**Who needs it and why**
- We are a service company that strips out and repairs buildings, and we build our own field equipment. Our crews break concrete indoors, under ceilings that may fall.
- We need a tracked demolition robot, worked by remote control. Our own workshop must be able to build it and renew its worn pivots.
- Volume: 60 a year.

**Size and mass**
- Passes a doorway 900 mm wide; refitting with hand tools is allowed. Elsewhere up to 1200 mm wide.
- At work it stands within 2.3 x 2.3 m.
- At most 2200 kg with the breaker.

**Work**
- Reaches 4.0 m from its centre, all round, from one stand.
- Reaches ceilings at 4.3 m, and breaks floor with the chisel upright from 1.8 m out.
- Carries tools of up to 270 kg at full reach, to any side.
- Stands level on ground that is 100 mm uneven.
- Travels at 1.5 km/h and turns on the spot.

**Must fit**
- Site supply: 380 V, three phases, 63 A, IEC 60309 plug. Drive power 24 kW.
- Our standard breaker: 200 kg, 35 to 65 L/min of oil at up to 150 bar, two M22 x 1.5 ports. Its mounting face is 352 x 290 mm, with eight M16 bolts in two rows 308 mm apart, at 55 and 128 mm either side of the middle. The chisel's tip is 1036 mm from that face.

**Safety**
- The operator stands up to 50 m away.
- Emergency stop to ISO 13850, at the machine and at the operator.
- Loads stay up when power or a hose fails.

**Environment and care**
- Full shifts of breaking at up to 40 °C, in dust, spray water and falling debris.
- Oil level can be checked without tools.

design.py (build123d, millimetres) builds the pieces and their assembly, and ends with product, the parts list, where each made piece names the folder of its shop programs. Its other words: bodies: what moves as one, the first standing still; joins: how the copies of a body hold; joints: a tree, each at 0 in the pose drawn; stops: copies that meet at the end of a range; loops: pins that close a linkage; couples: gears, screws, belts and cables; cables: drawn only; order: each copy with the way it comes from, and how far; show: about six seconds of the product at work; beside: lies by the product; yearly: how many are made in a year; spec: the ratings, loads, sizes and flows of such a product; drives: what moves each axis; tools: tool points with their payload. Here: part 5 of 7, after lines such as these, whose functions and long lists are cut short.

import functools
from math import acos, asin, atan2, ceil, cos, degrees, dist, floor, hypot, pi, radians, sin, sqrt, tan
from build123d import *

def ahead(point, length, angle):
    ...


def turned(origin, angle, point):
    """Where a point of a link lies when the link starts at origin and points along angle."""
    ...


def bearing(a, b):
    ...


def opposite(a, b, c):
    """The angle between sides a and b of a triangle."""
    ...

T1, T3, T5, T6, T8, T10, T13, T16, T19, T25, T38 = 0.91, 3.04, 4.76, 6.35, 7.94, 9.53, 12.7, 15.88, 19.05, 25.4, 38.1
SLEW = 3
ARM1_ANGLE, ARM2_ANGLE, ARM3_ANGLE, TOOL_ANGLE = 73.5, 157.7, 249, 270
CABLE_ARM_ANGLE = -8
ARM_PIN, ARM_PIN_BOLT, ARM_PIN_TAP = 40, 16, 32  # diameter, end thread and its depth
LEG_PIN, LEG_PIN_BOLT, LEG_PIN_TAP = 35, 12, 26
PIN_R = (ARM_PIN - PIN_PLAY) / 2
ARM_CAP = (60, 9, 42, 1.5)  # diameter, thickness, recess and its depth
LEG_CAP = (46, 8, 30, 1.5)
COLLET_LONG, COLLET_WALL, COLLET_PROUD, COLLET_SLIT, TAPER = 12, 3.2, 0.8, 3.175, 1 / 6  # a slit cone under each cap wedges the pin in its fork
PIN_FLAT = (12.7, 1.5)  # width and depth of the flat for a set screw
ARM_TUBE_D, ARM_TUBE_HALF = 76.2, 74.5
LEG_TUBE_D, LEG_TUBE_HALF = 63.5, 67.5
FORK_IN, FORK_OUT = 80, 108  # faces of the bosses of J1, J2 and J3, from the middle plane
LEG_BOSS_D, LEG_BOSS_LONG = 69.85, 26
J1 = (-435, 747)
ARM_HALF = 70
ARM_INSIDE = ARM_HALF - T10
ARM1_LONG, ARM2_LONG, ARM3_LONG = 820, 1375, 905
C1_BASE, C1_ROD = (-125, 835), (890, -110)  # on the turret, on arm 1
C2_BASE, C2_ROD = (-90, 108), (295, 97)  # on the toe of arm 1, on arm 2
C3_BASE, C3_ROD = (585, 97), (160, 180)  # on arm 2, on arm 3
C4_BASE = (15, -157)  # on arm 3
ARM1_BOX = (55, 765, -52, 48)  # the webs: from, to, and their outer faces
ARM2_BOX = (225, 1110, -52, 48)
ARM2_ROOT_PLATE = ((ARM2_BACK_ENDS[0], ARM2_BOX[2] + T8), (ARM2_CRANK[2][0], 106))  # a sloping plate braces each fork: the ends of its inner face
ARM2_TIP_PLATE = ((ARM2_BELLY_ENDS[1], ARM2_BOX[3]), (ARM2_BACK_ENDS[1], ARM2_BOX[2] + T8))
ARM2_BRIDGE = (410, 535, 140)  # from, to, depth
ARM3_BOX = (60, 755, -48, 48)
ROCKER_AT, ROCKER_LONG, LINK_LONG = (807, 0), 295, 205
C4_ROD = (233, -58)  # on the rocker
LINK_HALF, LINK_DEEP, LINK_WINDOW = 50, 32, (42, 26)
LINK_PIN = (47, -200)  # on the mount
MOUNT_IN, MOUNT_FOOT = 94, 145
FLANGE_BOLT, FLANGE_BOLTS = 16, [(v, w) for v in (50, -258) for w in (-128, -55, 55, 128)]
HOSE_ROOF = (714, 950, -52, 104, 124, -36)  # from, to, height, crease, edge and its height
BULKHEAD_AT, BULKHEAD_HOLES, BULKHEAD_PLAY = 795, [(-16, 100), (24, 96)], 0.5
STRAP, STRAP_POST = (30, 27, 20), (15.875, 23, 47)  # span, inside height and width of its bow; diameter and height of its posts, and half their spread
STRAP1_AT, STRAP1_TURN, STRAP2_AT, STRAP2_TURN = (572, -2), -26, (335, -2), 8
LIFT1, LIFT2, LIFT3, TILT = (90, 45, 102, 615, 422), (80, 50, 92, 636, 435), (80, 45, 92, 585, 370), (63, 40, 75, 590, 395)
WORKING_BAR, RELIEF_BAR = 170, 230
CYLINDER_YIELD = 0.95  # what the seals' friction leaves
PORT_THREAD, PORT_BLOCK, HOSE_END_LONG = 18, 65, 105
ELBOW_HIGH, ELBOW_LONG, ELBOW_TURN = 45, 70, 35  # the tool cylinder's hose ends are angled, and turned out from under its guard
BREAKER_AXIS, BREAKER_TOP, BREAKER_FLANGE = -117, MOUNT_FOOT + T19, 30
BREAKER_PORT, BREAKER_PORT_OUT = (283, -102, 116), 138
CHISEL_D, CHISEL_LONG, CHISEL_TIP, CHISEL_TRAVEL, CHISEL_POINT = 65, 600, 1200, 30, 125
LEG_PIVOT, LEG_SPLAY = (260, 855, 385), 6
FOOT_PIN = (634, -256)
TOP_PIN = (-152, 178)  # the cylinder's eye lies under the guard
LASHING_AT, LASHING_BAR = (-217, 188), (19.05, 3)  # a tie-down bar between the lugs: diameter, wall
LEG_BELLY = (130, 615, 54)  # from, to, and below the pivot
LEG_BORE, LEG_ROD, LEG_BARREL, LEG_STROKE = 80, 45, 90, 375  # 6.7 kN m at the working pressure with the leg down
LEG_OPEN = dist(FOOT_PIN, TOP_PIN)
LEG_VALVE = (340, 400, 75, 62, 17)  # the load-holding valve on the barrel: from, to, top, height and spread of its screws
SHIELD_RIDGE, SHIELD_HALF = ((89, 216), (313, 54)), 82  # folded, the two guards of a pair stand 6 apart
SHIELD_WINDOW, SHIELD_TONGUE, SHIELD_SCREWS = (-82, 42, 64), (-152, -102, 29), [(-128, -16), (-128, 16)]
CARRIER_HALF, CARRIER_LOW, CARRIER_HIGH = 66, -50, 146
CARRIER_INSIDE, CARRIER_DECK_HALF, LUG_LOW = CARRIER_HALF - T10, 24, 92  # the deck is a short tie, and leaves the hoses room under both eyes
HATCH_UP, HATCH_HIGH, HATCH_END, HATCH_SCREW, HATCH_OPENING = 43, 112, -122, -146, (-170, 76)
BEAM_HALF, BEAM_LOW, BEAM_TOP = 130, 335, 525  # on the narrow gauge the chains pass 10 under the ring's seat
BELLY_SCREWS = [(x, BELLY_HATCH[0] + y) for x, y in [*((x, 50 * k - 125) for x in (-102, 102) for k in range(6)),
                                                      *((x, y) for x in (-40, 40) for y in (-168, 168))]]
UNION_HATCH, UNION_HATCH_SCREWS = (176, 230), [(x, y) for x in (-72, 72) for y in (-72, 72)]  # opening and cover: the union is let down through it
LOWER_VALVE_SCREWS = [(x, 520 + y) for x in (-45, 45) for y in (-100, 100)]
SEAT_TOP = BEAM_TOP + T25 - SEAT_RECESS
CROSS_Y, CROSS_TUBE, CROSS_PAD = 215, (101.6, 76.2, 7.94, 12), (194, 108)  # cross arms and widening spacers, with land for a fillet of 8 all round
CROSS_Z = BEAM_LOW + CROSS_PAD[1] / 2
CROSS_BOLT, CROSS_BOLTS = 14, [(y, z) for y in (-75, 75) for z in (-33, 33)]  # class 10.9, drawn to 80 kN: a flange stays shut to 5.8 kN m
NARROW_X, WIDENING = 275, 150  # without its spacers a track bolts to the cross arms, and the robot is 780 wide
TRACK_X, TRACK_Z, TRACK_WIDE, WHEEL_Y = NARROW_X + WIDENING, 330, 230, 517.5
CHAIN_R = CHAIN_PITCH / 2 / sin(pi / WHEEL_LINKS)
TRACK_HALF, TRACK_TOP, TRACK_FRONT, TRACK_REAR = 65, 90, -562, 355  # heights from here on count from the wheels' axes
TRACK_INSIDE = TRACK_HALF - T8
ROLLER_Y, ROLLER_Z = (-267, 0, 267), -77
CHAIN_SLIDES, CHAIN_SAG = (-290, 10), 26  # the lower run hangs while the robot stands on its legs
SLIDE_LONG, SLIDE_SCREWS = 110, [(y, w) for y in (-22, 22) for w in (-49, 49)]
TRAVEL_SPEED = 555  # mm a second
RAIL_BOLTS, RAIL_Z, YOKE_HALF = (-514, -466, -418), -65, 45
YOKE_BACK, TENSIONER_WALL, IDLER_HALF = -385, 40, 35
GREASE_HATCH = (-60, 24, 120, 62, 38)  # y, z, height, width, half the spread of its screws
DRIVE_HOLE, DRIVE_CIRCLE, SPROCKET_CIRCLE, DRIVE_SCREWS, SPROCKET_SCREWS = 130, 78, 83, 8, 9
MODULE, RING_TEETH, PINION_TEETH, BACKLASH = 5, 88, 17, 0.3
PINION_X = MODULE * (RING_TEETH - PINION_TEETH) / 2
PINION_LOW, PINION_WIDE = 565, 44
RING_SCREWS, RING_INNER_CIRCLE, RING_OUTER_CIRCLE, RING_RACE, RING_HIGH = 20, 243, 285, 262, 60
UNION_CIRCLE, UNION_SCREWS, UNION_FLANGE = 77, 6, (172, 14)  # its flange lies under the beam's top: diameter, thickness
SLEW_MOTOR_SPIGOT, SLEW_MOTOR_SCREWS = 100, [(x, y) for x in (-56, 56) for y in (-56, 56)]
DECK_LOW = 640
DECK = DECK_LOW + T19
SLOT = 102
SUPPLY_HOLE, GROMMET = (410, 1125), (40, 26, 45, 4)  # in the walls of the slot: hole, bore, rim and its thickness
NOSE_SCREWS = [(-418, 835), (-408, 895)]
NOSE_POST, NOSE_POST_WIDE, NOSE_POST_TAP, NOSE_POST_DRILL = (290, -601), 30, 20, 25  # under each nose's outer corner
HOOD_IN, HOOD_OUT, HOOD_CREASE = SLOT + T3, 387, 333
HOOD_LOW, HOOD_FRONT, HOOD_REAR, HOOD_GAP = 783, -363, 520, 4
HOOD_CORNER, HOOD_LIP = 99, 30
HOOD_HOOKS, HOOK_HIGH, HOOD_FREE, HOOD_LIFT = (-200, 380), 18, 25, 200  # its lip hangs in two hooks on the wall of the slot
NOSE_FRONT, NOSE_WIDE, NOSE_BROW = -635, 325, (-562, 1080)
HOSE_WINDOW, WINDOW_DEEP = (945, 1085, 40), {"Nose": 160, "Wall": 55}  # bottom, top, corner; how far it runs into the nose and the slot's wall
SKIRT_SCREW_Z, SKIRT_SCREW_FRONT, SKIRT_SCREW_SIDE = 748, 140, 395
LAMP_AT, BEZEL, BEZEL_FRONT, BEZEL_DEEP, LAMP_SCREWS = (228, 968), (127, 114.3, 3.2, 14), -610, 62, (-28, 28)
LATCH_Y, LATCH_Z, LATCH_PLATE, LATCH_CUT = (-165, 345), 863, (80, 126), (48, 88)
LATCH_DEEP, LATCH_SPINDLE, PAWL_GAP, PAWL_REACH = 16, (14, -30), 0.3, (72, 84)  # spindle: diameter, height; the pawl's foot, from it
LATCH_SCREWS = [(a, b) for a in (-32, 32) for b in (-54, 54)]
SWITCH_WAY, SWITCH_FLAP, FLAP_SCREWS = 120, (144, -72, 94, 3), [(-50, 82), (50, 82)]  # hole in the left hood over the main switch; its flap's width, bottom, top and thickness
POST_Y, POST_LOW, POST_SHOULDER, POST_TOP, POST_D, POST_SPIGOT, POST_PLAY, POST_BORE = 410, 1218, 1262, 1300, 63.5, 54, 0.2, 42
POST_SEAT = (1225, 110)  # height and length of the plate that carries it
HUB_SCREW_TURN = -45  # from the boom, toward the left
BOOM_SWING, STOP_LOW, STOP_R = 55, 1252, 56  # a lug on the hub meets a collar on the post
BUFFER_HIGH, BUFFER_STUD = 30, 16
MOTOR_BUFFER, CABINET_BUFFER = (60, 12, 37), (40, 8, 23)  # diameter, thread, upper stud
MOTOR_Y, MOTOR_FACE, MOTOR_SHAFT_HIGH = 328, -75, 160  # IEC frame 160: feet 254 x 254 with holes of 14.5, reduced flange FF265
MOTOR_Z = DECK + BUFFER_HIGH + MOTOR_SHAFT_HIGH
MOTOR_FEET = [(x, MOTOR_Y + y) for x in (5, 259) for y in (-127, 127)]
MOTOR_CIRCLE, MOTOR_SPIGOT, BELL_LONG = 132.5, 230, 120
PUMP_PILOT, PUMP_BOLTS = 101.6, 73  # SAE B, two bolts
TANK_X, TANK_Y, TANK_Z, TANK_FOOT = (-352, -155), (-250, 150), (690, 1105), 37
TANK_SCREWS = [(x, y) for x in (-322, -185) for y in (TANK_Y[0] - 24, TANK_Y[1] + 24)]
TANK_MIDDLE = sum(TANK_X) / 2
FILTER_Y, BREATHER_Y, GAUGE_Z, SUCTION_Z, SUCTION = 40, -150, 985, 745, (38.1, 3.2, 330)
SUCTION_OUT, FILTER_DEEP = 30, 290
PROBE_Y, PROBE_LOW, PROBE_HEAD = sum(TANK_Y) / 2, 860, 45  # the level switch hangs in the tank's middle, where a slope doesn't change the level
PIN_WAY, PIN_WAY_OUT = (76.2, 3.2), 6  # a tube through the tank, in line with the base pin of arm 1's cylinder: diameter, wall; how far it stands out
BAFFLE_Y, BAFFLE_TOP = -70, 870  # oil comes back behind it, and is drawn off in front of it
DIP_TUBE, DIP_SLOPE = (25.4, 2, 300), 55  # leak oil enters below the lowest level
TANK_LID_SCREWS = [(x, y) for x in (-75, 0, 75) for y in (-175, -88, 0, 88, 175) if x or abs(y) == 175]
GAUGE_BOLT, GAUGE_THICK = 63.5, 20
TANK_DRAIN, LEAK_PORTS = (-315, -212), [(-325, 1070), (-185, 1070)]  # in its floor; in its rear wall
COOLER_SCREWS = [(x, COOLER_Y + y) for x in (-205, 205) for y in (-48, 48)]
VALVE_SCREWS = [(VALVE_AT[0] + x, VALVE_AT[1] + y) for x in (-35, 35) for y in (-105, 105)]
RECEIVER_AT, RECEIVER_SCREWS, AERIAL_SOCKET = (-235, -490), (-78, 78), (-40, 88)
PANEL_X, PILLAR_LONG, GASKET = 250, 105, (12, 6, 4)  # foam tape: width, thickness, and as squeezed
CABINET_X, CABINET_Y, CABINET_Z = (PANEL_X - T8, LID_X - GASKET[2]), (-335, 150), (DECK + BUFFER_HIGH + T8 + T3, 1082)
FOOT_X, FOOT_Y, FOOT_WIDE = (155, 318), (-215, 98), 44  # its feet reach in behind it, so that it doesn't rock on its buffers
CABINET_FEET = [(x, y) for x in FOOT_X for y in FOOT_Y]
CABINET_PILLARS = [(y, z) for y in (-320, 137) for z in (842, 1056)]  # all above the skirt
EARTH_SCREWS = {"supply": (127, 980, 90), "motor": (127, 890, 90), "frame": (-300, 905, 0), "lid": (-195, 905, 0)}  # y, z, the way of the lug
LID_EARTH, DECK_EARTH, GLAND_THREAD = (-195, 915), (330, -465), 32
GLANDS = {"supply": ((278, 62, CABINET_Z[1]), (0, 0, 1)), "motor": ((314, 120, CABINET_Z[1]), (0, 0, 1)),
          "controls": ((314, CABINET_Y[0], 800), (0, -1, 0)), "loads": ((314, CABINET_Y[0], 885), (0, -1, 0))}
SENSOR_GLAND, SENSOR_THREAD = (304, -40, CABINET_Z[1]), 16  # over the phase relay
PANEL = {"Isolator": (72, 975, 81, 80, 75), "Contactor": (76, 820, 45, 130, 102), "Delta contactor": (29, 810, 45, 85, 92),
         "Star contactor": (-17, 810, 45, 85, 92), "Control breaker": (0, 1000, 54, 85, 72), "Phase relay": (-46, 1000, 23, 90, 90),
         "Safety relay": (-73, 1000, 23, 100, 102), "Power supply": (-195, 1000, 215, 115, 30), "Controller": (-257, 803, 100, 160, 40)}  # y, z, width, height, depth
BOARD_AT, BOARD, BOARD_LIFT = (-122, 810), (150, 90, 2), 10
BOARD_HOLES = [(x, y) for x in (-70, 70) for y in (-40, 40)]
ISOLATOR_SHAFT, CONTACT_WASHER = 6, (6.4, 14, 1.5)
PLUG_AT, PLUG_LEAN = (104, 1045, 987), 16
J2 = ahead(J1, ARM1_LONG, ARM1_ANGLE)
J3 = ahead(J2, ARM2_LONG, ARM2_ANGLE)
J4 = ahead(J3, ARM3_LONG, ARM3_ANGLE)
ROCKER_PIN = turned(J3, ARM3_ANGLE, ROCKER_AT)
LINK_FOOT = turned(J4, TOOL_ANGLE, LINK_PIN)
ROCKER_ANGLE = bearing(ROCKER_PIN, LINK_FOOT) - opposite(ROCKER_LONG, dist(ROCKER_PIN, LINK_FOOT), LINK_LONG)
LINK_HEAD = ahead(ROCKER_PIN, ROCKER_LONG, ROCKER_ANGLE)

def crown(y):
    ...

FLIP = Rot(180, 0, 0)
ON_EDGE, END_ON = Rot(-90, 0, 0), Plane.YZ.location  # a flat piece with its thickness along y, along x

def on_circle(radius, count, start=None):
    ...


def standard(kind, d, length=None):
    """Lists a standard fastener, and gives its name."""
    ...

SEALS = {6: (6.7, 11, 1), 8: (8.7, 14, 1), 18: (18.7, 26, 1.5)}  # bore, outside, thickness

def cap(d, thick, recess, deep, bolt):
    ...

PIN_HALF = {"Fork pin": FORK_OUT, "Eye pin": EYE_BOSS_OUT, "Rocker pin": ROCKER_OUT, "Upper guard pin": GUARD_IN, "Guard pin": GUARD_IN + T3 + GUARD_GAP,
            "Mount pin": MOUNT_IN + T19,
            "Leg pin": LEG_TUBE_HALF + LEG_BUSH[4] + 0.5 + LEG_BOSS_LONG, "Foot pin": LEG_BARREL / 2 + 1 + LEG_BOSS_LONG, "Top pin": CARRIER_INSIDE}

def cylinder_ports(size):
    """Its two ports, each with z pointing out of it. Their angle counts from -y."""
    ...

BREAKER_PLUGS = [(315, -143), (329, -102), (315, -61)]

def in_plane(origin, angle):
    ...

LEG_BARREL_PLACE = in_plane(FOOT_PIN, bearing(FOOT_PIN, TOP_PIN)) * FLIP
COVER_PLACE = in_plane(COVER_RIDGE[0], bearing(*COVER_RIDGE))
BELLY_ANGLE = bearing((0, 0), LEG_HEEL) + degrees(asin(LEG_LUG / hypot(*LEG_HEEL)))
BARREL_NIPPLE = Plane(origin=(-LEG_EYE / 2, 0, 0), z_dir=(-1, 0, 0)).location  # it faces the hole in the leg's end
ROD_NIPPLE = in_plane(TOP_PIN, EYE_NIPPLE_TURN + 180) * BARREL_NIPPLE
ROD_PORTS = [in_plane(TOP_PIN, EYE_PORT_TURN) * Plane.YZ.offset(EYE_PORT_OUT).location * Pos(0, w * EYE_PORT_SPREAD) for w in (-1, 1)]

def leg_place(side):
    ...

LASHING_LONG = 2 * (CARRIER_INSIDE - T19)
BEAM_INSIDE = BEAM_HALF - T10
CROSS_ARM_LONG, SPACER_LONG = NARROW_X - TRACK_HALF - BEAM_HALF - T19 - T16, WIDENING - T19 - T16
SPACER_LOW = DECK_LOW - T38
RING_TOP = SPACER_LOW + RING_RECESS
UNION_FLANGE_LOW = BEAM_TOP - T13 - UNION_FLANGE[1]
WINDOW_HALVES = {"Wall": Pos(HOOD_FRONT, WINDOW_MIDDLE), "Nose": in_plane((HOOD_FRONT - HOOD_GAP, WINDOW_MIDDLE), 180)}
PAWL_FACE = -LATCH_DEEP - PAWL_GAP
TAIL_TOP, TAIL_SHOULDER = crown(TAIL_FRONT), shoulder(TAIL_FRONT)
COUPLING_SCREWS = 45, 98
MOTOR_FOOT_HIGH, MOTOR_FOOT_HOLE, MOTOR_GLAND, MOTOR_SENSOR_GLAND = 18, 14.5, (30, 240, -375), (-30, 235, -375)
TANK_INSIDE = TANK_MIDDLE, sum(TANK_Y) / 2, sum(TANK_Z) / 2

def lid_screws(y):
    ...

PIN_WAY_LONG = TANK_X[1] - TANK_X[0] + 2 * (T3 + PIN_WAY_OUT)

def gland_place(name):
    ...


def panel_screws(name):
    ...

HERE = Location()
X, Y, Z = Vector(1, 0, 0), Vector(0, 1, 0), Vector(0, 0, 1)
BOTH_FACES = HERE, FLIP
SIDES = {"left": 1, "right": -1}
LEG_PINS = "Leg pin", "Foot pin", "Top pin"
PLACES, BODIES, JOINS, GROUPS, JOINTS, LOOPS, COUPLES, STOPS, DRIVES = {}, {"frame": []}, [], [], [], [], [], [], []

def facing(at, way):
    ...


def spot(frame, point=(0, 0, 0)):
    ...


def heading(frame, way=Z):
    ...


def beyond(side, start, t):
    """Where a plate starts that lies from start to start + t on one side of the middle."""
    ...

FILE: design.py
class Bench:
    """Pieces that are put together in one frame. It notes their places, bodies, joins and order."""

    def __init__(self, name, frame, body=None):
        self.name, self.frame, self.body, self.steps = name, frame, body or name, []

    def copy(self, piece, place=HERE, body=None, **joins):
        PLACES.setdefault(piece, []).append(self.frame * place)
        name = f"{piece}-{len(PLACES[piece])}"
        BODIES.setdefault(body or self.body, []).append(name)
        JOINS.extend([name, other, kind] for kind, others in joins.items() for other in others)
        return name

    def step(self, copies, come=Z, travel=300):
        """come is the way from which they come, or a list of straight moves from their place outward."""
        way = {"path": [heading(self.frame, move) for move in come]} if isinstance(come, list) else {"from": heading(self.frame, come.normalized()),
                "travel": travel}
        self.steps.append({"put": list(copies), **(way if self.steps else {})})
        return copies

    def put(self, piece, place=HERE, come=Z, travel=300, body=None, **joins):
        return self.step([self.copy(piece, place, body, **joins)], come, travel)[0]

    def push(self, piece, places, travel=80, body=None, by=(), **joins):
        """Copies that each come in along their own z axis; by are further moves on their way out."""
        ways = {}
        for place in places:
            ways.setdefault(tuple(heading(place)), []).append(self.copy(piece, place, body, **joins))
        return [name for way, copies in ways.items() for name in self.step(copies, [Vector(way) * travel, *by] if by else Vector(way), travel)]

    def screw(self, kind, d, length, places, body=None, by=()):
        return self.push(standard(kind, d, length), places, (length or 22) + 8, body, by)

    def through_panel(self, piece, place, nut="Panel nut"):
        self.push(piece, [place])
        self.put(nut, place, Vector(heading(place, -Z)), 60)

    def take(self, group, come=Z, travel=300):
        GROUPS.append({"group": group.name, "steps": group.steps})
        self.step(["@" + group.name], come, travel)

    def pin(self, piece, place, body=None):
        """A pin that two collets wedge in its fork, with their caps."""
        self.push(piece, [place], 2 * PIN_HALF[piece] + 40, body)
        self.push("Small collet" if piece in LEG_PINS else "Large collet",
                  [place * face * Pos(0, 0, PIN_HALF[piece] + COLLET_PROUD) for face in BOTH_FACES], 30, body)
        self.caps(piece, place, COLLET_PROUD, body)

    def caps(self, piece, place, under_caps, body):
        cap, (_, thick, _, recess), bolt = ("Small cap", LEG_CAP, (LEG_PIN_BOLT, 25)) if piece in LEG_PINS else ("Large cap", ARM_CAP, (ARM_PIN_BOLT, 30))
        seats = [place * face * Pos(0, 0, PIN_HALF[piece] + under_caps) for face in BOTH_FACES]
        self.push(cap, seats, 30, body)
        self.screw("Bolt", *bolt, [seat * Pos(0, 0, thick - recess) for seat in seats], body)

    def bushes(self, piece, tube, place, half, d):
        self.push(piece, [place * face * Pos(0, 0, half) for face in BOTH_FACES], 70, press=[tube])
        self.push("Grease nipple", [place * facing((0, -d / 2, 0), -Y)], 30)

    def bosses(self, piece, points, plates, start=0):
        return [name for plate, face in zip(plates, BOTH_FACES) for name in self.push(piece, [Pos(*at) * face * Pos(0, 0, start) for at in points],
                90, weld=[plate])]


def joint(name, kind, on, moves, frame, way=Z, **more):
    JOINTS.append({"name": name, "type": kind, "on": on, "moves": moves, "at": spot(frame), "axis": heading(frame, way), **more})


def drive(name, by, rated, speed, brake=True, limit=RELIEF_BAR):
    """Rated at the working pressure; the peak is where the relief valve or a section's limiter opens. A cylinder's brake is its load-holding valve"""
    DRIVES.append({"joint": name, "by": list(by), "rated": rated, "peak": round(rated * limit / WORKING_BAR), "speed": speed, "brake": brake})


def swing(pivot, fixed, moving, lengths):
    """How far a link turns from the pose until its cylinder has each of the lengths."""
    a, b = dist(pivot, fixed), dist(pivot, moving)
    way = 1 if (bearing(pivot, moving) - bearing(pivot, fixed)) % 360 < 180 else -1
    return [way * (opposite(a, b, length) - opposite(a, b, dist(fixed, moving))) for length in lengths]


def least_torque(turns, closed, stroke, bore, rod=0):
    """N m that a cylinder gives where its lever is shortest: pushing, or pulling if its rod is given. turns gives the joint's angles at a list of lengths."""
    newtons = CYLINDER_YIELD * WORKING_BAR / 10 * pi / 4 * (bore ** 2 - rod ** 2)
    per_mm = max(abs(b - a) for a, b in (turns([length, length + 1]) for length in (closed, closed + stroke - 1)))
    return floor(newtons / radians(per_mm) / 1000 / 100) * 100


def inward(ends):
    return [ceil(min(ends) * 10) / 10, floor(max(ends) * 10) / 10]


def ram(name, on, pushes, base, eye, closed, stroke):
    """A cylinder between two frames on its axis: it swings at the base, and the rod's eye closes the loop."""
    length = (eye.position - base.position).length
    joint(f"{name} barrel", "hinge", on, f"{name} barrel", base)
    joint(f"{name} rod", "slide", f"{name} barrel", f"{name} rod", base, X, range=[round(closed - length, 2), round(closed + stroke - length, 2)])
    LOOPS.append({"between": [f"{name} rod", pushes], "at": spot(eye), "axis": heading(eye)})


# ---- Lower frame
CARRIERS = {"front": Pos(0, -LEG_PIVOT[1], LEG_PIVOT[2]), "rear": Rot(0, 0, 180) * Pos(0, -LEG_PIVOT[1], LEG_PIVOT[2])}
SPACERS = {(side, y): Plane(origin=(side * BEAM_HALF, y, CROSS_Z), x_dir=Y, z_dir=X * side).location for side in SIDES.values() for y in (-CROSS_Y, CROSS_Y)}
CARRIER_TUBE = Rot(0, 0, 20)  # its nipple points down and outward


def weld_lower_frame():
    bench, tubes = Bench("lower frame", HERE, "frame"), []
    bottom = bench.put("Beam bottom", Pos(0, 0, BEAM_LOW))
    rim = bench.put("Belly frame", Pos(0, 0, BEAM_LOW + T10), weld=[bottom])
    sides = [bench.put("Beam side", Pos(beyond(side, BEAM_INSIDE, T10), 0, 0), X * side, weld=[bottom, rim]) for side in SIDES.values()]
    for y in (-CROSS_Y, CROSS_Y):
        bench.put("Beam wall", Pos(0, y) * Plane.XZ.location, weld=[bottom, *sides])
    top = bench.put("Beam top", Pos(0, 0, BEAM_TOP - T13), weld=sides)
    bench.put("Ring seat", Pos(0, 0, BEAM_TOP), weld=[top, *sides])
    for (side, _), place in SPACERS.items():
        bench.push("Spacer flange", [place * Pos(0, 0, CROSS_ARM_LONG)], weld=bench.push("Cross arm", [place], weld=[sides[side < 0]]))
    for end, frame in CARRIERS.items():
        carrier, plates = Bench(f"{end} carrier", frame, "frame"), []
        for piece, way in (("Carrier back", -1), ("Carrier face", 1)):
            half = Bench(f"{end} {piece.lower()}", frame, "frame")
            plates.append(half.put(piece, weld=[bottom, top, *sides] if way < 0 else [deck]))
            for side in SIDES.values():
                half.put("Carrier lug", leg_place(side) * Pos(0, 0, beyond(way * side, CARRIER_INSIDE - T19, T19)), Y * way, weld=plates[-1:])
            carrier.take(half, -Y)
            if way < 0:
                deck = carrier.put("Carrier deck", Pos(0, 0, CARRIER_HIGH - T13), -Y, weld=plates)
        carrier.put("Carrier floor", Pos(0, 0, CARRIER_LOW), -Z, weld=plates)
        for side in SIDES.values():
            place = leg_place(side) * CARRIER_TUBE
            tubes.append((carrier.push("Carrier tube", [place], 200, weld=plates)[0], frame * place))
        bench.take(carrier, Vector(heading(frame, -Y)))
    for tube, place in tubes:
        bench.bushes("Leg bush", tube, place, LEG_TUBE_HALF, LEG_TUBE_D)
    for frame in CARRIERS.values():
        for side in SIDES.values():
            place, half = frame * leg_place(side) * Pos(*LASHING_AT) * BOTH_FACES[side < 0], LASHING_LONG / 2
            bench.put("Lashing bar", place * Pos(0, 0, -half))
            bench.screw("Bolt", 12, 130, [place * Pos(0, 0, CARRIER_INSIDE)])
            bench.screw("Lock nut", 12, None, [place * FLIP * Pos(0, 0, CARRIER_INSIDE)])
    return bench


def build_track(hand, side):
    bench, body = Bench(f"{hand} track frame", Pos(side * TRACK_X, 0, TRACK_Z) * END_ON, "frame"), f"{hand} track"
    out, outward = Z * side, Rot(0, 90 - 90 * side, 0)
    inner = bench.put("Track inner side", Pos(0, 0, beyond(-side, TRACK_INSIDE, T8)))
    top = bench.put("Track top", Pos(0, TRACK_TOP - T8) * ON_EDGE, out, weld=[inner])
    walls = [bench.put("Track wall", Pos(y, 0) * END_ON, out, weld=[inner, top]) for y in (TENSIONER_WALL, TRACK_REAR - T13)]
    outer = bench.put("Track outer side", Pos(0, 0, beyond(side, TRACK_INSIDE, T8)), out, weld=[top, *walls])
    for w, plate in ((side, outer), (-side, inner)):
        bench.put("Upper rail", Pos(0, 0, beyond(w, TRACK_INSIDE - T16, T16)), -X, weld=[plate, top])
    for y in CHAIN_SLIDES:
        seat = Pos(y, TRACK_TOP) * ON_EDGE
        bench.push("Chain slide", [seat * Pos(0, 0, T6)], weld=bench.push("Slide foot", [seat]))
        bench.screw("Cap screw", 6, 16, [seat * Pos(*at, T6) for at in SLIDE_SCREWS])
    for piece, at in (("Spacer pad", (-CROSS_Y, CROSS_Z - TRACK_Z)), ("Drive plate", (0, 0))):
        bench.put(piece, Pos(*at, beyond(-side, TRACK_HALF, T19)), -out, weld=[inner])
    through = lambda points, half: [Pos(*at) * face * Pos(0, 0, half) for face in BOTH_FACES for at in points]

    yoke = Bench(f"{hand} yoke", bench.frame, "frame")  # it slides between the rails as the tensioner is set or recoils
    back = yoke.put("Yoke back", Pos(YOKE_BACK, 0) * END_ON)
    for w in (1, -1):
        arm = yoke.put("Yoke arm", Pos(0, 0, beyond(w, IDLER_HALF, T13)), -X, weld=[back])
        yoke.put("Yoke pad", Pos(0, 0, beyond(w, IDLER_HALF + T13, T8)), Z * w, weld=[arm])
    yoke.put("Tensioner", Rot(60 * side, 0, 0), X)  # its grease valve faces the hatch
    yoke.screw("Bolt", 12, 30, [facing((YOKE_BACK, 0, 0), -X)])
    idler = yoke.step([yoke.copy("Idler", Pos(-WHEEL_Y, 0), f"{hand} idler"), yoke.copy("Idler axle", Pos(-WHEEL_Y, 0))], -X)[0]
    yoke.screw("Bolt", 12, 30, through([(-WHEEL_Y, 0)], IDLER_HALF + T13))
    bench.take(yoke, -Y)
    bench.screw("Bolt", 12, 30, [facing((TENSIONER_WALL + T13, 0, 0), X)])
    for w in (1, -1):
        bench.put("Lower rail", Pos(0, 0, beyond(w, TRACK_INSIDE - T16, T16)), -Y)
    bench.screw("Bolt", 12, 20, through([(y, RAIL_Z) for y in RAIL_BOLTS], TRACK_HALF))
    for number, y in enumerate(ROLLER_Y, 1):
        roller, place = f"{hand} roller {number}", Pos(y, ROLLER_Z)
        bench.step([bench.copy("Roller", place, roller), bench.copy("Roller axle", place)], -Y)
        joint(roller, "hinge", "frame", roller, bench.frame * place)
    bench.screw("Bolt", 12, 25, through([(y, ROLLER_Z) for y in ROLLER_Y], TRACK_HALF))

    axis = Pos(WHEEL_Y, 0) * outward
    motor = bench.step([bench.copy("Travel motor", axis), bench.copy("Travel hub", axis, body)], out)
    bench.screw("Cap screw", 10, 40, [axis * Pos(*at, -TRACK_HALF - T19) * FLIP for at in on_circle(DRIVE_CIRCLE, DRIVE_SCREWS)])
    sprocket = bench.put("Sprocket", axis, out, body=body)
    bench.screw("Cap screw", 10, 45, [axis * Pos(*at, 15) for at in on_circle(SPROCKET_CIRCLE, SPROCKET_SCREWS)], body)
    chain = bench.copy("Track chain")
    bench.steps.append({"put": [chain], "in_place": "opened"})
    y, z, _, _, screws = GREASE_HATCH
    bench.put("Grease hatch", Pos(0, 0, beyond(side, TRACK_HALF, T3)), out)
    bench.screw("Bolt", 8, 12, [facing((y, z + up, side * (TRACK_HALF + T3)), out) for up in (-screws, screws)])

    joint(body, "hinge", "frame", body, bench.frame * Pos(WHEEL_Y, 0))
    joint(f"{hand} idler", "hinge", "frame", f"{hand} idler", bench.frame * Pos(-WHEEL_Y, 0))
    COUPLES.append({"follows": f"{hand} idler", "drive": body, "between": [idler, sprocket], "belt": chain})
    drive(body, motor, 1450, round(degrees(TRAVEL_SPEED / CHAIN_R)))
    return bench


def bolt_flange(robot, flange, inward=()):
    """The bolts go in from behind it, on both sides of its tube."""
    for y, z in CROSS_BOLTS:
        robot.push(standard("Bolt", CROSS_BOLT, 30), [flange * Pos(y, z) * FLIP], 32, by=[Y * y * 0.6, *inward, Z * -400])


def fit_tracks(robot):
    for hand, side in SIDES.items():
        flanges = [SPACERS[side, y] * Pos(0, 0, CROSS_ARM_LONG) for y in (-CROSS_Y, CROSS_Y)]
        for end, flange in zip(CARRIERS, flanges):
            spacer = Bench(f"{end} {hand} spacer", flange * Pos(0, 0, T16), "frame")
            tube = spacer.put("Spacer tube", Pos(0, 0, T19), weld=[spacer.put("Spacer pad")])
            spacer.put("Spacer flange", Pos(0, 0, T19 + SPACER_LONG), weld=[tube])
            robot.take(spacer, X * side)
            bolt_flange(robot, flange)
        robot.take(build_track(hand, side), X * side, 500)
        for flange in flanges:
            bolt_flange(robot, flange * Pos(0, 0, WIDENING), [X * side * -60])


LEGS = {f"{end} {hand} leg": frame * leg_place(side if end == "front" else -side) for end, frame in CARRIERS.items() for hand, side in SIDES.items()}


def fit_leg(robot, name, frame):
    leg = Bench(name, frame)
    right = leg.put("Leg right side")
    inside = [leg.put("Leg belly", Rot(0, 0, BELLY_ANGLE) * Pos(0, -LEG_BELLY[2]) * ON_EDGE, weld=[right]), leg.put("Leg end", weld=[right])]
    sides = leg.put("Leg left side", weld=inside), right
    leg.put("Foot", HERE, -Y, weld=[*sides, inside[1]])
    leg.bosses("Leg boss", [(0, 0)], sides, PIN_HALF["Leg pin"] - LEG_BOSS_LONG)
    leg.bosses("Leg boss", [FOOT_PIN], sides, PIN_HALF["Foot pin"] - LEG_BOSS_LONG)

    cover = Bench(f"{name} cover", frame, f"{name} barrel")
    cover.put("Cover bracket", LEG_BARREL_PLACE, -Y, weld=[cover.put("Leg cover", COVER_PLACE)])
    cylinder = Bench(f"{name} cylinder", frame, cover.body)
    unit = cylinder.step([cylinder.copy("Leg barrel", LEG_BARREL_PLACE), cylinder.copy("Leg rod", HERE, f"{name} rod")])
    for part, nipple, body in zip(unit, (LEG_BARREL_PLACE * BARREL_NIPPLE, ROD_NIPPLE), (cover.body, f"{name} rod")):
        eye = nipple * BARREL_NIPPLE.inverse()
        cylinder.push("Eye bush", [eye], 90, body, press=[part])
        cylinder.push("Grease nipple", [nipple], 30, body)
    for port in ROD_PORTS:
        cylinder.push("Leg hose end", [port], 30, f"{name} rod")
    cylinder.take(cover, Y)
    cylinder.screw("Cap screw", 8, 20, [LEG_BARREL_PLACE * facing((LEG_VALVE[1] + T8, LEG_VALVE[3], w * LEG_VALVE[4]), X) for w in (-1, 1)])
    leg.take(cylinder, Y)
    leg.pin("Foot pin", Pos(*FOOT_PIN))
    robot.take(leg, Vector(heading(frame, X + Y * 0.2)), 500)
    outside = HERE if heading(frame)[1] * frame.position.Y > 0 else FLIP
    robot.pin("Leg pin", frame * outside, body=name)
    robot.pin("Top pin", frame * Pos(*TOP_PIN) * outside)

    guard, lid = Bench(f"{name} guard", frame, f"{name} rod"), Pos(0, SHIELD_RIDGE[0][1]) * ON_EDGE
    guard.put("Leg guard top", lid, Y, weld=[guard.put("Leg guard")])
    robot.take(guard)
    robot.screw("Button screw", 8, 20, [frame * lid * Pos(u, w, T8) for u, w in SHIELD_SCREWS], guard.body)

    closed, turns = LEG_OPEN - LEG_STROKE, functools.partial(swing, (0, 0), TOP_PIN, FOOT_PIN)
    joint(name, "hinge", "frame", name, frame, range=[0, inward(turns([closed]))[1]])
    ram(name, name, "frame", frame * LEG_BARREL_PLACE, frame * Pos(*TOP_PIN), closed, LEG_STROKE)
    drive(name, unit, least_torque(turns, closed, LEG_STROKE, LEG_BORE), 22)


def build_undercarriage(robot):
    robot.take(weld_lower_frame())
    robot.put("Lower valve bank", Pos(0, 0, BEAM_TOP - T13), -Z)
    robot.screw("Cap screw", 8, 25, [Pos(*at, BEAM_TOP) for at in LOWER_VALVE_SCREWS])
    robot.put("Belly hatch", Pos(0, 0, BEAM_LOW - T10), -Z)
    robot.screw("Countersunk screw", 10, 30, [Pos(*at, BEAM_LOW - T10) * FLIP for at in BELLY_SCREWS])
    fit_tracks(robot)
    for frame in CARRIERS.values():
        robot.put("Carrier hatch", frame, Vector(heading(frame, -Y)))
        robot.screw("Button screw", 8, 12, [frame * leg_place(side) * facing((HATCH_SCREW, HATCH_UP, side * (CARRIER_HALF + 0.05 + T3)),
                Z * side) for side in SIDES.values()])
    for name, frame in LEGS.items():
        fit_leg(robot, name, frame)
    robot.step([robot.copy("Slew inner ring"), robot.copy("Slew outer ring", TURRET, "turret")])
    robot.screw("Cap screw", 12, 80, [Pos(*at, SEAT_TOP + RING_HIGH) for at in on_circle(RING_INNER_CIRCLE, RING_SCREWS)])


def fit_union(robot):
    """It goes up through the hatch with the turret in place, and comes out the same way."""
    robot.step([robot.copy("Union stem"), robot.copy("Union housing", TURRET, "turret")], -Z, 460)
    robot.screw("Cap screw", 8, 25, [Pos(*at, UNION_FLANGE_LOW) * FLIP for at in on_circle(UNION_CIRCLE, UNION_SCREWS)])
    robot.put("Union hatch", Pos(0, 0, BEAM_LOW - T5), -Z)
    robot.screw("Button screw", 8, 12, [Pos(*at, BEAM_LOW - T5) * FLIP for at in UNION_HATCH_SCREWS])


# ---- Arm
TURRET = Rot(0, 0, SLEW)
SIDE_VIEW = TURRET * END_ON
ARM1, ARM2, ARM3, TOOL = (SIDE_VIEW * in_plane(*at) for at in ((J1, ARM1_ANGLE), (J2, ARM2_ANGLE), (J3, ARM3_ANGLE), (J4, TOOL_ANGLE)))
ROCKER, LINK = SIDE_VIEW * in_plane(ROCKER_PIN, ROCKER_ANGLE), SIDE_VIEW * in_plane(LINK_HEAD, bearing(LINK_HEAD, LINK_FOOT))
RAMS = {"arm 1": ("Arm one", LIFT1, C1_BASE, turned(J1, ARM1_ANGLE, C1_ROD)),
        "arm 2": ("Arm two", LIFT2, turned(J1, ARM1_ANGLE, C2_BASE), turned(J2, ARM2_ANGLE, C2_ROD)),
        "arm 3": ("Arm three", LIFT3, turned(J2, ARM2_ANGLE, C3_BASE), turned(J3, ARM3_ANGLE, C3_ROD)),
        "tool": ("Tool", TILT, turned(J3, ARM3_ANGLE, C4_BASE), turned(ROCKER_PIN, ROCKER_ANGLE, C4_ROD))}


def ram_ends(name):
    _, _, base, eye = RAMS[name]
    return [SIDE_VIEW * in_plane(at, bearing(base, eye)) * (FLIP if name == "tool" else HERE) for at in (base, eye)]


def box_girder(bench, sides, webs, baffle, box):
    """Two sides, two webs and the two baffles that close the box."""
    right = bench.put(*sides[1])
    plates = [bench.put(piece, Pos(along, y) * ON_EDGE, weld=[right]) for (piece, along), y in zip(webs, (box[2], box[3] - T8))]
    plates += [bench.put(baffle, Pos(along, (box[2] + box[3]) / 2) * END_ON, weld=[right, *plates]) for along in (box[0], box[1] - T8)]
    return bench.put(*sides[0], weld=plates), right


def flat_sides(piece):
    return [(piece, Pos(0, 0, beyond(side, ARM_INSIDE, T10))) for side in SIDES.values()]


def cross_tubes(bench, places, sides):
    return [(bench.push("Arm tube", [place], 200, weld=sides)[0], place) for place in places]


def fit_straps(bench, at, turn, sides):
    for plate, face in zip(sides, (HERE, Rot(0, 180, 0))):
        strap = in_plane(at, turn) * face * Pos(0, 0, ARM_HALF)
        posts = [strap * Pos(0, way * STRAP_POST[2]) for way in (-1, 1)]
        bench.push("Strap post", posts, weld=[plate])
        bench.push("Hose clamp", [strap])
        bench.push("Hose strap", [strap])
        bench.screw("Button screw", 6, 12, [post * Pos(0, 0, STRAP_POST[1] + T3) for post in posts])


def weld_arm_one():
    arm = Bench("arm 1", ARM1)
    sides = box_girder(arm, flat_sides("Arm one side"), [("Arm one web", sum(ARM1_BOX[:2]) / 2)] * 2, "Arm baffle", ARM1_BOX)
    tubes = cross_tubes(arm, [Rot(0, 0, -90), in_plane((ARM1_LONG, 0), 90)], sides)
    arm.bosses("Eye boss", [C1_ROD, C2_BASE], sides)
    fit_straps(arm, STRAP1_AT, STRAP1_TURN, sides)
    for tube, place in tubes:
        arm.bushes("Arm bush", tube, place, ARM_TUBE_HALF, ARM_TUBE_D)
    return arm


def weld_arm_two():
    arm = Bench("arm 2", ARM2)
    sides = box_girder(arm, [("Arm two left side",), ("Arm two right side",)], [("Arm two back", 0), ("Arm two belly", 0)], "Arm baffle", ARM2_BOX)
    for piece, ends, webs in (("Arm two root plate", ARM2_ROOT_PLATE, ["Arm two back-1"]), ("Arm two tip plate", ARM2_TIP_PLATE, ["Arm two back-1", "Arm two belly-1"])):
        arm.push(piece, [in_plane(ends[0], bearing(*ends)) * ON_EDGE], 300, weld=[*sides, *webs])
    arm.put("Arm two bridge", Pos(sum(ARM2_BRIDGE[:2]) / 2, ARM2_BRIDGE[2] - T8) * ON_EDGE, Y, weld=sides)
    arm.bosses("Fork boss", [(0, 0), (ARM2_LONG, 0)], sides)
    arm.bosses("Eye boss", [C2_ROD, C3_BASE], sides)
    fit_straps(arm, STRAP2_AT, STRAP2_TURN, sides)
    for plate, side, face in zip(sides, SIDES.values(), (HERE, Rot(0, 180, 0))):
        roof = arm.put("Hose roof", Pos(sum(HOSE_ROOF[:2]) / 2, 0) * face, Z * side, weld=[plate])
        arm.put("Hose bulkhead", Pos(BULKHEAD_AT, 0) * face * END_ON, Y, weld=[plate, roof])
    for (y, w), pieces in zip(BULKHEAD_HOLES, (("Breaker union", "Breaker union nut"), ("Bulkhead union", "Bulkhead nut"))):
        for piece, way in zip(pieces, (1, -1)):
            arm.push(piece, [facing((BULKHEAD_AT + way * T6 / 2, y, side * w), X * way) for side in SIDES.values()], 130)
    return arm


def weld_arm_three():
    arm = Bench("arm 3", ARM3)
    sides = box_girder(arm, flat_sides("Arm three side"), [("Arm three web", 0)] * 2, "Arm three baffle", ARM3_BOX)
    tubes = cross_tubes(arm, [Rot(0, 0, -90), Pos(*ROCKER_AT) * Rot(0, 0, 180), in_plane((ARM3_LONG, 0), 90)], sides)
    arm.bosses("Eye boss", [C3_ROD], sides)
    for boss, face in zip(arm.bosses("Bushed boss", [C4_BASE], sides), BOTH_FACES):
        arm.push("Dry bush", [Pos(*C4_BASE) * face], press=[boss])
    for tube, place in tubes:
        arm.bushes("Arm bush", tube, place, ARM_TUBE_HALF, ARM_TUBE_D)
    return arm


def weld_link():
    link, ends = Bench("link", LINK), [HERE, Pos(LINK_LONG, 0)]
    face = link.put("Link face", Pos(LINK_LONG / 2, -LINK_DEEP) * ON_EDGE)
    sides = [link.put("Link side", Pos(0, 0, beyond(side, LINK_HALF - T8, T8)), Y, weld=[face]) for side in SIDES.values()]
    faces = [face, link.put("Link face", Pos(LINK_LONG / 2, LINK_DEEP - T8) * ON_EDGE, Y, weld=sides)]
    tubes = cross_tubes(link, ends, sides + faces)
    for tube, place in tubes:
        link.push("Nipple collar", [place * facing((0, -ARM_TUBE_D / 2, 0), -Y)], weld=[tube])
    for tube, place in tubes:
        link.bushes("Arm bush", tube, place, ARM_TUBE_HALF, ARM_TUBE_D)
    return link


def weld_mount():
    mount = Bench("mount", TOOL, "tool")
    plate = mount.put("Mount plate")
    for side, face in zip(SIDES.values(), BOTH_FACES):
        cheek = mount.put("Mount side", Pos(0, 0, beyond(side, MOUNT_IN, T19)), -X, weld=[plate])
        for at in ((0, 0), LINK_PIN):
            mount.put("Mount boss", Pos(*at) * face, -X, weld=[cheek])
    return mount


BREAKER_HOSE_ENDS = [Plane(origin=(*BREAKER_PORT[:2], side * BREAKER_PORT[2]), x_dir=Z * side, z_dir=-X).location for side in SIDES.values()]


def fit_breaker(robot):
    breaker = Bench("breaker", TOOL, "tool")
    body, chisel = breaker.step([breaker.copy("Breaker body"), breaker.copy("Chisel", Pos(0, BREAKER_AXIS), "chisel")])
    breaker.put("Breaker bush", HERE, X, 450, press=[body])
    breaker.push("Breaker plug", [Pos(*at) * face * Pos(0, 0, BREAKER_PORT_OUT) for at in BREAKER_PLUGS for face in BOTH_FACES])
    for side, place in zip(SIDES.values(), BREAKER_HOSE_ENDS):
        breaker.push("Breaker hose end", [place], 14, by=[Z * side * 100])
    robot.take(breaker, -Y, 500)
    for way in (1, -1):
        robot.screw("Bolt", FLANGE_BOLT, 70, [TOOL * facing((MOUNT_FOOT, *at), -X) for at in FLANGE_BOLTS if at[0] * way > 0], "tool", by=[Y * way * 200])
    robot.screw("Lock nut", FLANGE_BOLT, None, [TOOL * facing((BREAKER_TOP + BREAKER_FLANGE, *at), X) for at in FLANGE_BOLTS], "tool")
    joint("chisel", "slide", "tool", "chisel", TOOL * Pos(CHISEL_TIP, BREAKER_AXIS), -X, range=[0, CHISEL_TRAVEL], holds_by="load")  # the work pushes it in, the piston strikes it out
    STOPS.extend({"joint": "chisel", "at": at, "between": [chisel, body]} for at in (0, CHISEL_TRAVEL))
    return body


def tool_swing(lengths):
    """The cylinder swings the rocker, which takes the tool along through the link."""
    heads = [ahead(ROCKER_PIN, ROCKER_LONG, ROCKER_ANGLE + turn) for turn in swing(ROCKER_PIN, *RAMS["tool"][2:], lengths)]
    return [(bearing(J4, head) + opposite(dist(J4, head), hypot(*LINK_PIN), LINK_LONG) - bearing(J4, LINK_FOOT) + 180) % 360 - 180 for head in heads]


TURNS = {name: functools.partial(swing, pivot, *RAMS[name][2:]) for name, pivot in (("arm 1", J1), ("arm 2", J2), ("arm 3", J3))} | {"tool": tool_swing}


def arm_range(name):
    *_, closed, stroke = RAMS[name][1]
    return inward(TURNS[name]((closed, closed + stroke)))


ELBOW_PORTS = [port * Rot(0, 0, way * ELBOW_TURN) for port, way in zip(cylinder_ports(TILT), (1, -1))]


def fit_cylinder(robot, name, on, pushes, come, speed):
    piece, size, _, _ = RAMS[name]
    base, eye = ram_ends(name)
    bench = Bench(f"{name} cylinder", base, f"{name} barrel")
    unit = bench.step([bench.copy(f"{piece} barrel"), bench.copy(f"{piece} rod", base.inverse() * eye, f"{name} rod")])
    bench.push({"arm 3": "Hose end", "tool": "Elbow hose end"}.get(name, "Black hose end"), ELBOW_PORTS if name == "tool" else cylinder_ports(size), 30)
    robot.take(bench, Vector(heading(TURRET, come)), 400)
    ram(name, on, pushes, base, eye, *size[3:])
    bore, rod, _, closed, stroke = size
    # Arm 2 lifts by pushing and arm 1 by pulling; the other two are rated by their weaker, pulling side. At full reach arm 1 gives 20 kN m.
    drive(name, unit, least_torque(TURNS[name], closed, stroke, bore, 0 if name == "arm 2" else rod), speed, limit=WORKING_BAR)
    return base, eye


def hang_arm(robot, arm, on, come, fork):
    robot.take(arm, Vector(heading(TURRET, come)), 500)
    robot.pin("Fork pin", arm.frame, body=fork)
    joint(arm.name, "hinge", on, arm.name, arm.frame, range=arm_range(arm.name))


def build_arm(robot):
    hang_arm(robot, weld_arm_one(), "turret", Z, "turret")
    base, eye = fit_cylinder(robot, "arm 1", "turret", "arm 1", Y + Z * 1.3, 20)
    robot.pin("Fork pin", base, body="turret")
    robot.pin("Eye pin", eye, body="arm 1")
    base, eye = fit_cylinder(robot, "arm 2", "arm 1", "arm 2", -Y, 20)
    robot.pin("Eye pin", base, body="arm 1")
    hang_arm(robot, weld_arm_two(), "arm 1", Z, "arm 2")
    robot.pin("Eye pin", eye, body="arm 2")
    hang_arm(robot, weld_arm_three(), "arm 2", -Y, "arm 2")
    base, eye = fit_cylinder(robot, "arm 3", "arm 2", "arm 3", -Z - Y * 0.6, 28)
    robot.pin("Eye pin", base, body="arm 2")
    robot.pin("Eye pin", eye, body="arm 3")

    for hand, side, face in zip(SIDES, SIDES.values(), BOTH_FACES):
        rocker = Bench(f"{hand} rocker", ROCKER, "rocker")
        boss = rocker.put("Bushed boss", Pos(*C4_ROD) * face, Z * -side, weld=[rocker.put("Rocker", Pos(0, 0, beyond(side, FORK_IN, T13)))])
        rocker.put("Dry bush", Pos(*C4_ROD) * face, Z * -side, 60, press=[boss])
        robot.take(rocker, Vector(heading(ROCKER, Z * side)), 150)
    robot.pin("Rocker pin", ROCKER, body="rocker")
    base, eye = fit_cylinder(robot, "tool", "arm 3", "rocker", Z - Y, 40)
    for place, pin, guard, turn, body in ((base, "Upper guard pin", "Upper guard", HERE, "tool barrel"),
                                          (eye, "Guard pin", "Lower guard", Rot(0, 180, 0), "tool rod")):
        robot.push(pin, [place], 2 * PIN_HALF[pin] + 40, body)
        robot.screw("Set screw", 10, 16, [place * facing((0, PIN_R - PIN_FLAT[1] + 16, 0), Y)], body)
        robot.put(guard, place * turn, Vector(heading(base, Y)), body=body)
        robot.caps(pin, place, T3, body)
    robot.take(weld_link(), Vector(heading(LINK, -Y)))
    robot.pin("Rocker pin", LINK, body="rocker")
    robot.take(weld_mount(), -Z)
    for place in (TOOL, TOOL * Pos(*LINK_PIN)):
        robot.pin("Mount pin", place, body="tool")
    joint("tool", "hinge", "arm 3", "tool", TOOL, range=arm_range("tool"))
    joint("rocker", "hinge", "arm 3", "rocker", ROCKER)
    joint("link", "hinge", "rocker", "link", LINK)
    LOOPS.append({"between": ["link", "tool"], "at": spot(TOOL, (*LINK_PIN, 0)), "axis": heading(TOOL)})
    return fit_breaker(robot)


# ---- Turret
SKIRT_SEATS = {side: [Plane(origin=(side * SKIRT_SCREW_FRONT, NOSE_FRONT, 0), x_dir=-Y, z_dir=-X).location,
                      Plane(origin=(side * HOOD_OUT, SKIRT_SCREW_SIDE, 0), x_dir=X * side, z_dir=Y * -side).location] for side in SIDES.values()}
POWER_UNIT = Plane(origin=(MOTOR_FACE, MOTOR_Y, MOTOR_Z), x_dir=-Y, z_dir=-X).location
CABLE_ARM = Pos(0, POST_Y) * Rot(0, 0, CABLE_ARM_ANGLE)
PLUG = Pos(*PLUG_AT) * Rot(PLUG_LEAN, 0, 0)


def guard_edge(bench, half, sheet, side):
    place = Pos(side * (SLOT + T3 / 2), 0, 0) * END_ON * WINDOW_HALVES[half]
    bench.put(f"{half} edge guard", place, Vector(heading(place, -X)), WINDOW_DEEP[half] + 20, clamp=[sheet])

def weld_turret():
    bench, walls = Bench("turret frame", TURRET, "turret"), []
    deck = bench.put("Deck", Pos(0, 0, DECK_LOW))
    bench.put("Deck ring", Pos(0, 0, SPACER_LOW), -Z, weld=[deck])
    cheeks = [bench.put("Cheek", Pos(beyond(side, SLOT - T16, T16), 0, 0), weld=[deck]) for side in SIDES.values()]
    for cheek, side, face in zip(cheeks, SIDES.values(), BOTH_FACES):
        for piece, at in (("Cheek boss", J1), ("Cheek eye boss", C1_BASE)):
            bench.put(piece, END_ON * Pos(*at) * face, X * side, 100, weld=[cheek])
        walls.append(bench.put("Bay wall", Pos(beyond(side, SLOT, T3), 0, 0), X * side, weld=[cheek]))
        for seat in SKIRT_SEATS[side]:
            bench.put("Skirt post", seat, weld=[deck])
        bench.put("Nose post", Pos(side * NOSE_POST[0], NOSE_POST[1]), weld=[deck])
        for y in HOOD_HOOKS:
            bench.put("Hood hook", Plane(origin=(side * HOOD_IN, y, crown(y - T6 / 2) - HOOD_LIP), x_dir=X * side, z_dir=Y * -side).location, X * side,
                      weld=walls[-1:])
    seat = bench.put("Post seat", Pos(0, POST_Y, POST_SEAT[0]), weld=walls)
    bench.put("Slot floor", HERE, Z, 700, weld=[*walls, deck])
    bench.put("Tail tie", Pos(0, 0, TAIL_TOP - T10), Y, weld=walls)
    collar = bench.put("Post collar", Pos(0, POST_Y, STOP_LOW), weld=[bench.put("Cable post", Pos(0, POST_Y) * Rot(0, 0, HUB_SCREW_TURN), weld=[seat])])
    bench.put("Grommet", Pos(SLOT + T3 / 2, *SUPPLY_HOLE) * END_ON, X, 30, snap=walls[:1])
    earth(bench, [POST_LUG])
    for wall, side in zip(walls, SIDES.values()):
        guard_edge(bench, "Wall", wall, side)
    return bench, collar


def fit_slew_drive(turret):
    unit = Bench("slew drive", TURRET * Pos(PINION_X, 0), "slew pinion")
    shaft = Rot(0, 0, -SLEW * RING_TEETH / PINION_TEETH)
    motor = unit.step([unit.copy("Slew motor", HERE, "turret"), unit.copy("Slew motor shaft", shaft)])
    pinion, end = unit.put("Slew pinion", shaft * Pos(0, 0, PINION_LOW), -Z, 80), Pos(0, 0, PINION_LOW) * FLIP
    unit.push("Small cap", [end])
    unit.screw("Bolt", 12, 25, [end * Pos(0, 0, LEG_CAP[1] - LEG_CAP[3])])
    turret.take(unit, Z, 400)
    turret.screw("Cap screw", 12, 35, [Pos(PINION_X + x, y, DECK + 16) for x, y in SLEW_MOTOR_SCREWS])
    joint("slew", "hinge", "frame", "turret", Pos(0, 0, RING_TOP))
    joint("slew pinion", "hinge", "turret", "slew pinion", unit.frame * Pos(0, 0, PINION_LOW))
    COUPLES.append({"follows": "slew pinion", "drive": "slew", "ratio": -RING_TEETH / PINION_TEETH, "between": [pinion, "Slew inner ring-1"]})
    drive("slew", motor, 4000, 36)


def fit_power_unit(turret):
    unit = Bench("power unit", TURRET * POWER_UNIT, "turret")
    motor = unit.step([unit.copy("Motor"), unit.copy("Motor rotor", HERE, "pump drive")])
    unit.put("Coupling", body="pump drive")
    unit.screw("Set screw", 8, 16, [facing((0, 21 + 16, COUPLING_SCREWS[0]), Y)], "pump drive")
    bell = unit.put("Bell housing")
    unit.screw("Cap screw", 12, 35, [Pos(*at, 16) for at in on_circle(MOTOR_CIRCLE, 4)])
    unit.step([unit.copy("Pump"), unit.copy("Pump shaft", HERE, "pump drive")])
    unit.screw("Cap screw", 12, 30, [Pos(x, 0, BELL_LONG + 14) for x in (-PUMP_BOLTS, PUMP_BOLTS)])
    unit.screw("Set screw", 8, 25, [facing((0, 11.1 + 25, COUPLING_SCREWS[1]), Y)], "pump drive")
    unit.put("Bell plug", HERE, Y, 40, press=[bell])
    turret.push("Rubber mount", [Pos(*at, DECK) for at in MOTOR_FEET])
    turret.take(unit, [Z * (MOTOR_BUFFER[2] + 2), Y * 700])
    for x, y in MOTOR_FEET:
        turret.screw("Lock nut", MOTOR_BUFFER[1], None, [Pos(x, y, DECK + BUFFER_HIGH + MOTOR_FOOT_HIGH)], by=[Y * (y - MOTOR_Y) * 0.55, Z * 60, X * 500])
    joint("pump", "hinge", "turret", "pump drive", unit.frame)
    DRIVES.append({"joint": "pump", "by": motor, "rated": 158, "peak": 380, "speed": 1454 * 6})


LEAK_BOSSES = [facing((x, TANK_Y[1] + T3, z), Y) for x, z in LEAK_PORTS]


def fit_oil_circuit(turret):
    tank = Bench("tank", TURRET, "turret")
    bottom = tank.put("Tank bottom")
    tank.put("Tank baffle", Pos(0, BAFFLE_Y), weld=[bottom])
    halves = [bottom, tank.put("Tank top", HERE, X + Z, weld=[bottom])]
    front, wall = tank.put("Tank front", HERE, -Y, weld=halves), Bench("tank wall", TURRET, "turret")
    rear, slope = wall.put("Tank rear", weld=halves), Rot(DIP_SLOPE, 0, 0)
    for x, z in LEAK_PORTS:
        wall.put("Dip tube", Plane(origin=(x, TANK_Y[1], z), x_dir=heading(slope, -Z), z_dir=heading(slope, -Y)).location, -Y, weld=[rear])
    tank.take(wall, Y)
    tank.push("Suction stub", [facing((TANK_MIDDLE, TANK_Y[1] + SUCTION_OUT - SUCTION[2], SUCTION_Z), Y)], SUCTION[2], weld=[rear])
    tank.push("Pin way", [facing((TANK_X[1] + T3 + PIN_WAY_OUT, *C1_BASE), -X)], PIN_WAY_LONG + 20, weld=halves)
    top, drain = Pos(*TANK_INSIDE[:2], TANK_Z[1] + T3), facing((*TANK_DRAIN, TANK_Z[0] - T3), -Z)
    gauge = Pos(TANK_MIDDLE, TANK_Y[0] - T3, GAUGE_Z) * Plane.XZ.location
    for piece, places, sheet in (("Tank top pad", [top], halves[1]), ("Gauge pad", [gauge], front), ("Tank boss", [drain], bottom),
                                ("Tank boss", LEAK_BOSSES, rear)):
        tank.push(piece, places, weld=[sheet])
    tank.push("Tank lid", [top * Pos(0, 0, T8)])
    tank.screw("Cap screw", 6, 12, [top * Pos(*at, T8 + T6) for at in TANK_LID_SCREWS])
    for piece, y in (("Return filter", FILTER_Y), ("Breather", BREATHER_Y), ("Level probe", PROBE_Y)):
        seat = top * Pos(0, y - TANK_INSIDE[1], T8 + T6)
        tank.push(piece, [seat], FILTER_DEEP + 20)
        tank.screw("Cap screw", 6, 12, [seat * Pos(*at, 6) for at in lid_screws(y)])
    tank.push("Oil gauge", [gauge * Pos(0, 0, T13)])
    tank.push("Gauge bolt", [gauge * Pos(0, up, T13 + GAUGE_THICK) for up in (-GAUGE_BOLT, GAUGE_BOLT)])
    tank.push("Drain seal", [drain * Pos(0, 0, T13)])
    tank.push("Drain plug", [drain * Pos(0, 0, T13 + SEALS[PORT_THREAD][2])])
    tank.push("Hose end", [boss * Pos(0, 0, T13) for boss in LEAK_BOSSES])
    turret.take(tank, -X)
    turret.screw("Bolt", 8, 20, [Pos(*at, DECK + T3) for at in TANK_SCREWS])
    turret.put("Oil cooler", HERE, Y)
    turret.screw("Bolt", 8, 20, [Pos(*at, DECK + 5) for at in COOLER_SCREWS])
    turret.put("Upper valve bank")
    turret.screw("Cap screw", 8, 30, [Pos(*at, DECK + 12) for at in VALVE_SCREWS])


def on_panel(y, z, out=0):
    return Pos(PANEL_X + out, y, z) * END_ON


EARTH_LUGS = {name: on_panel(y, z) * Rot(0, 0, turn) for name, (y, z, turn) in EARTH_SCREWS.items()}
LID_LUG, DECK_LUG = on_panel(*LID_EARTH, PILLAR_LONG - T8) * FLIP * Rot(0, 0, 180), Pos(*DECK_EARTH, DECK) * Rot(0, 0, 90)


def earth(bench, places):
    """Each lug has a screw and a sprung washer of its own, on a face that is masked from the paint."""
    bench.push("Earth lug", places, 150)
    bench.push("Contact washer", [place * Pos(0, 0, 2) for place in places], 150)
    bench.screw("Cap screw", 6, 10, [place * Pos(0, 0, 2 + CONTACT_WASHER[2]) for place in places])


def fit_electrics(turret):
    box = Bench("cabinet", TURRET, "turret")
    shell = box.put("Cabinet")
    box.put("Cabinet panel", HERE, X, weld=[shell])
    for y in FOOT_Y:
        box.put("Cabinet foot", Pos(0, y, DECK + BUFFER_HIGH), -Z, weld=[shell])
    for name, piece in zip(GLANDS, ("Cable gland", "Cable gland", "Control gland", "Load gland")):
        box.push(piece, [gland_place(name)])
        box.put("Gland nut", gland_place(name), Vector(heading(gland_place(name), -Z)), 20)
    box.push("Sensor gland", [Pos(*SENSOR_GLAND)])
    box.put("Sensor gland nut", Pos(*SENSOR_GLAND), -Z, 20)
    for name, (y, z, *_) in PANEL.items():
        box.push(name, [on_panel(y, z)], 150)
        box.screw("Cap screw", 4, 10, [on_panel(*at, 4) for at in panel_screws(name)])
    seats = [(BOARD_AT[0] + y, BOARD_AT[1] + z) for y, z in BOARD_HOLES]
    box.push("Board standoff", [on_panel(*at) for at in seats], 150)
    box.push("Distribution board", [on_panel(*BOARD_AT, BOARD_LIFT)], 150)
    box.screw("Cap screw", 3, 6, [on_panel(*at, BOARD_LIFT + BOARD[2]) for at in seats])
    earth(box, list(EARTH_LUGS.values()))
    box.push("Lid pillar", [on_panel(*at) for at in CABINET_PILLARS], 150)
    earth(turret, [DECK_LUG])
    turret.push("Cabinet mount", [Pos(*at, DECK) for at in CABINET_FEET])
    turret.take(box, [Z * (CABINET_BUFFER[2] + 2), X * 300])
    nut = standard("Lock nut", CABINET_BUFFER[1])
    turret.push("Stud seal", [Pos(FOOT_X[1], y, CABINET_Z[0]) for y in FOOT_Y], 18, by=[X * 200])
    turret.push(nut, [Pos(FOOT_X[1], y, CABINET_Z[0] + SEALS[8][2]) for y in FOOT_Y], 18, by=[X * 200])
    turret.push(nut, [Pos(FOOT_X[0], y, CABINET_Z[0] - T3) for y in FOOT_Y], 600)
    lid = Bench("cabinet lid", TURRET, "turret")
    sheet = lid.put("Cabinet lid")
    lid.push("Earth pad", [LID_LUG * Pos(0, 0, -T8)], weld=[sheet])
    lid.put("Lid gasket", HERE, -X, glue=[sheet])
    earth(lid, [LID_LUG])
    lid.through_panel("Isolator handle", on_panel(*PANEL["Isolator"][:2], PILLAR_LONG + T3))
    turret.take(lid, X)
    turret.push("Lid screw seal", [on_panel(*at, PILLAR_LONG + T3) for at in CABINET_PILLARS])
    turret.screw("Button screw", 6, 12, [on_panel(*at, PILLAR_LONG + T3 + SEALS[6][2]) for at in CABINET_PILLARS])
    turret.put("Radio receiver", Pos(*RECEIVER_AT, DECK))
    turret.screw("Cap screw", 8, 20, [Pos(RECEIVER_AT[0], RECEIVER_AT[1] + y, DECK + 6) for y in RECEIVER_SCREWS])


def lamp_place(side):
    return Pos(side * LAMP_AT[0], BEZEL_FRONT + BEZEL_DEEP, LAMP_AT[1]) * Plane.XZ.location


def fit_nose(turret, hand, side):
    nose, lamp = Bench(f"{hand} nose", TURRET, "turret"), lamp_place(side)
    shell = nose.put(f"{hand.title()} nose")
    nose.put(f"{hand.title()} nose top", weld=[shell])
    nose.put("Nose ear", Pos(beyond(side, HOOD_OUT, T3), 0, 0), Y, weld=[shell])
    nose.put("Nose gusset", Pos(0, 0, HOOD_LOW + T5 / 2) * Rot(0, 90 - 90 * side, 0), -Z, weld=[shell])
    nose.put("Lamp back", lamp, Y, weld=nose.push("Lamp bezel", [lamp], 120, weld=[shell]))
    guard_edge(nose, "Nose", shell, side)
    housing = nose.copy("Lamp housing", lamp)
    nose.step([housing, nose.copy("Lamp lens", lamp, glue=[housing])], -Y, 120)
    nose.screw("Cap screw", 6, 12, [lamp * Pos(x, 0, -T3) * FLIP for x in LAMP_SCREWS])
    turret.take(nose, Z - Y * 0.3, 440)
    turret.screw("Bolt", 8, 16, [facing((side * HOOD_IN, *at), X * side) for at in NOSE_SCREWS], by=[Y * 140, Z * 500])
    turret.screw("Bolt", 8, 20, [Pos(side * NOSE_POST[0], NOSE_POST[1], HOOD_LOW + T5)], by=[Y * 150, Z * -50, X * side * 400])


def latch_places(side):
    return [Plane(origin=(side * (HOOD_OUT + T3), y, LATCH_Z), x_dir=Y * side, z_dir=X * side).location for y in LATCH_Y]


def fit_hood(turret, hand, side):
    """With both latches open it hangs in its hooks and leans on the skirt's tabs; it lifts off without tools."""
    hood, pawls = Bench(f"{hand} hood", TURRET), [f"{hand} {end} pawl" for end in ("front", "rear")]
    hood.put(f"{hand.title()} hood")
    if side > 0:
        flap = Pos(HOOD_OUT + T3, *PANEL["Isolator"][:2]) * END_ON
        hood.push("Switch flap", [flap])
        hood.push("Flap strip", [flap * Pos(0, 0, SWITCH_FLAP[3])])
        hood.screw("Button screw", 5, 16, [flap * Pos(*at, SWITCH_FLAP[3] + T3) for at in FLAP_SCREWS])
        hood.screw("Lock nut", 5, None, [flap * Pos(*at, -T3) * FLIP for at in FLAP_SCREWS])
    joint(hood.body, "slide", "turret", hood.body, TURRET * Pos(side * HOOD_IN, 0, crown(0)), range=[0, HOOD_LIFT], comes_out=True, holds_by="hand",
          after=dict.fromkeys(pawls, 90))
    for latch, pawl in zip(latch_places(side), pawls):
        spindle = latch * Pos(0, LATCH_SPINDLE[1])
        unit = hood.step([hood.copy("Hood latch", latch), hood.copy("Latch spindle", spindle, pawl)], X * side, 80)
        hood.screw("Button screw", 5, 16, [latch * Pos(*at, 5) for at in LATCH_SCREWS])
        hood.screw("Lock nut", 5, None, [latch * Pos(*at, -T3) * FLIP for at in LATCH_SCREWS])
        hood.put("Latch pawl", spindle, X * -side, 60, pawl)
        hood.screw("Button screw", 8, 12, [spindle * Pos(0, 0, PAWL_FACE - 4) * FLIP], pawl)
        joint(pawl, "hinge", hood.body, pawl, TURRET * spindle, Z * -side, range=[0, 90], holds_by=unit)
    turret.take(hood, [Z * HOOD_FREE, X * side * 400])
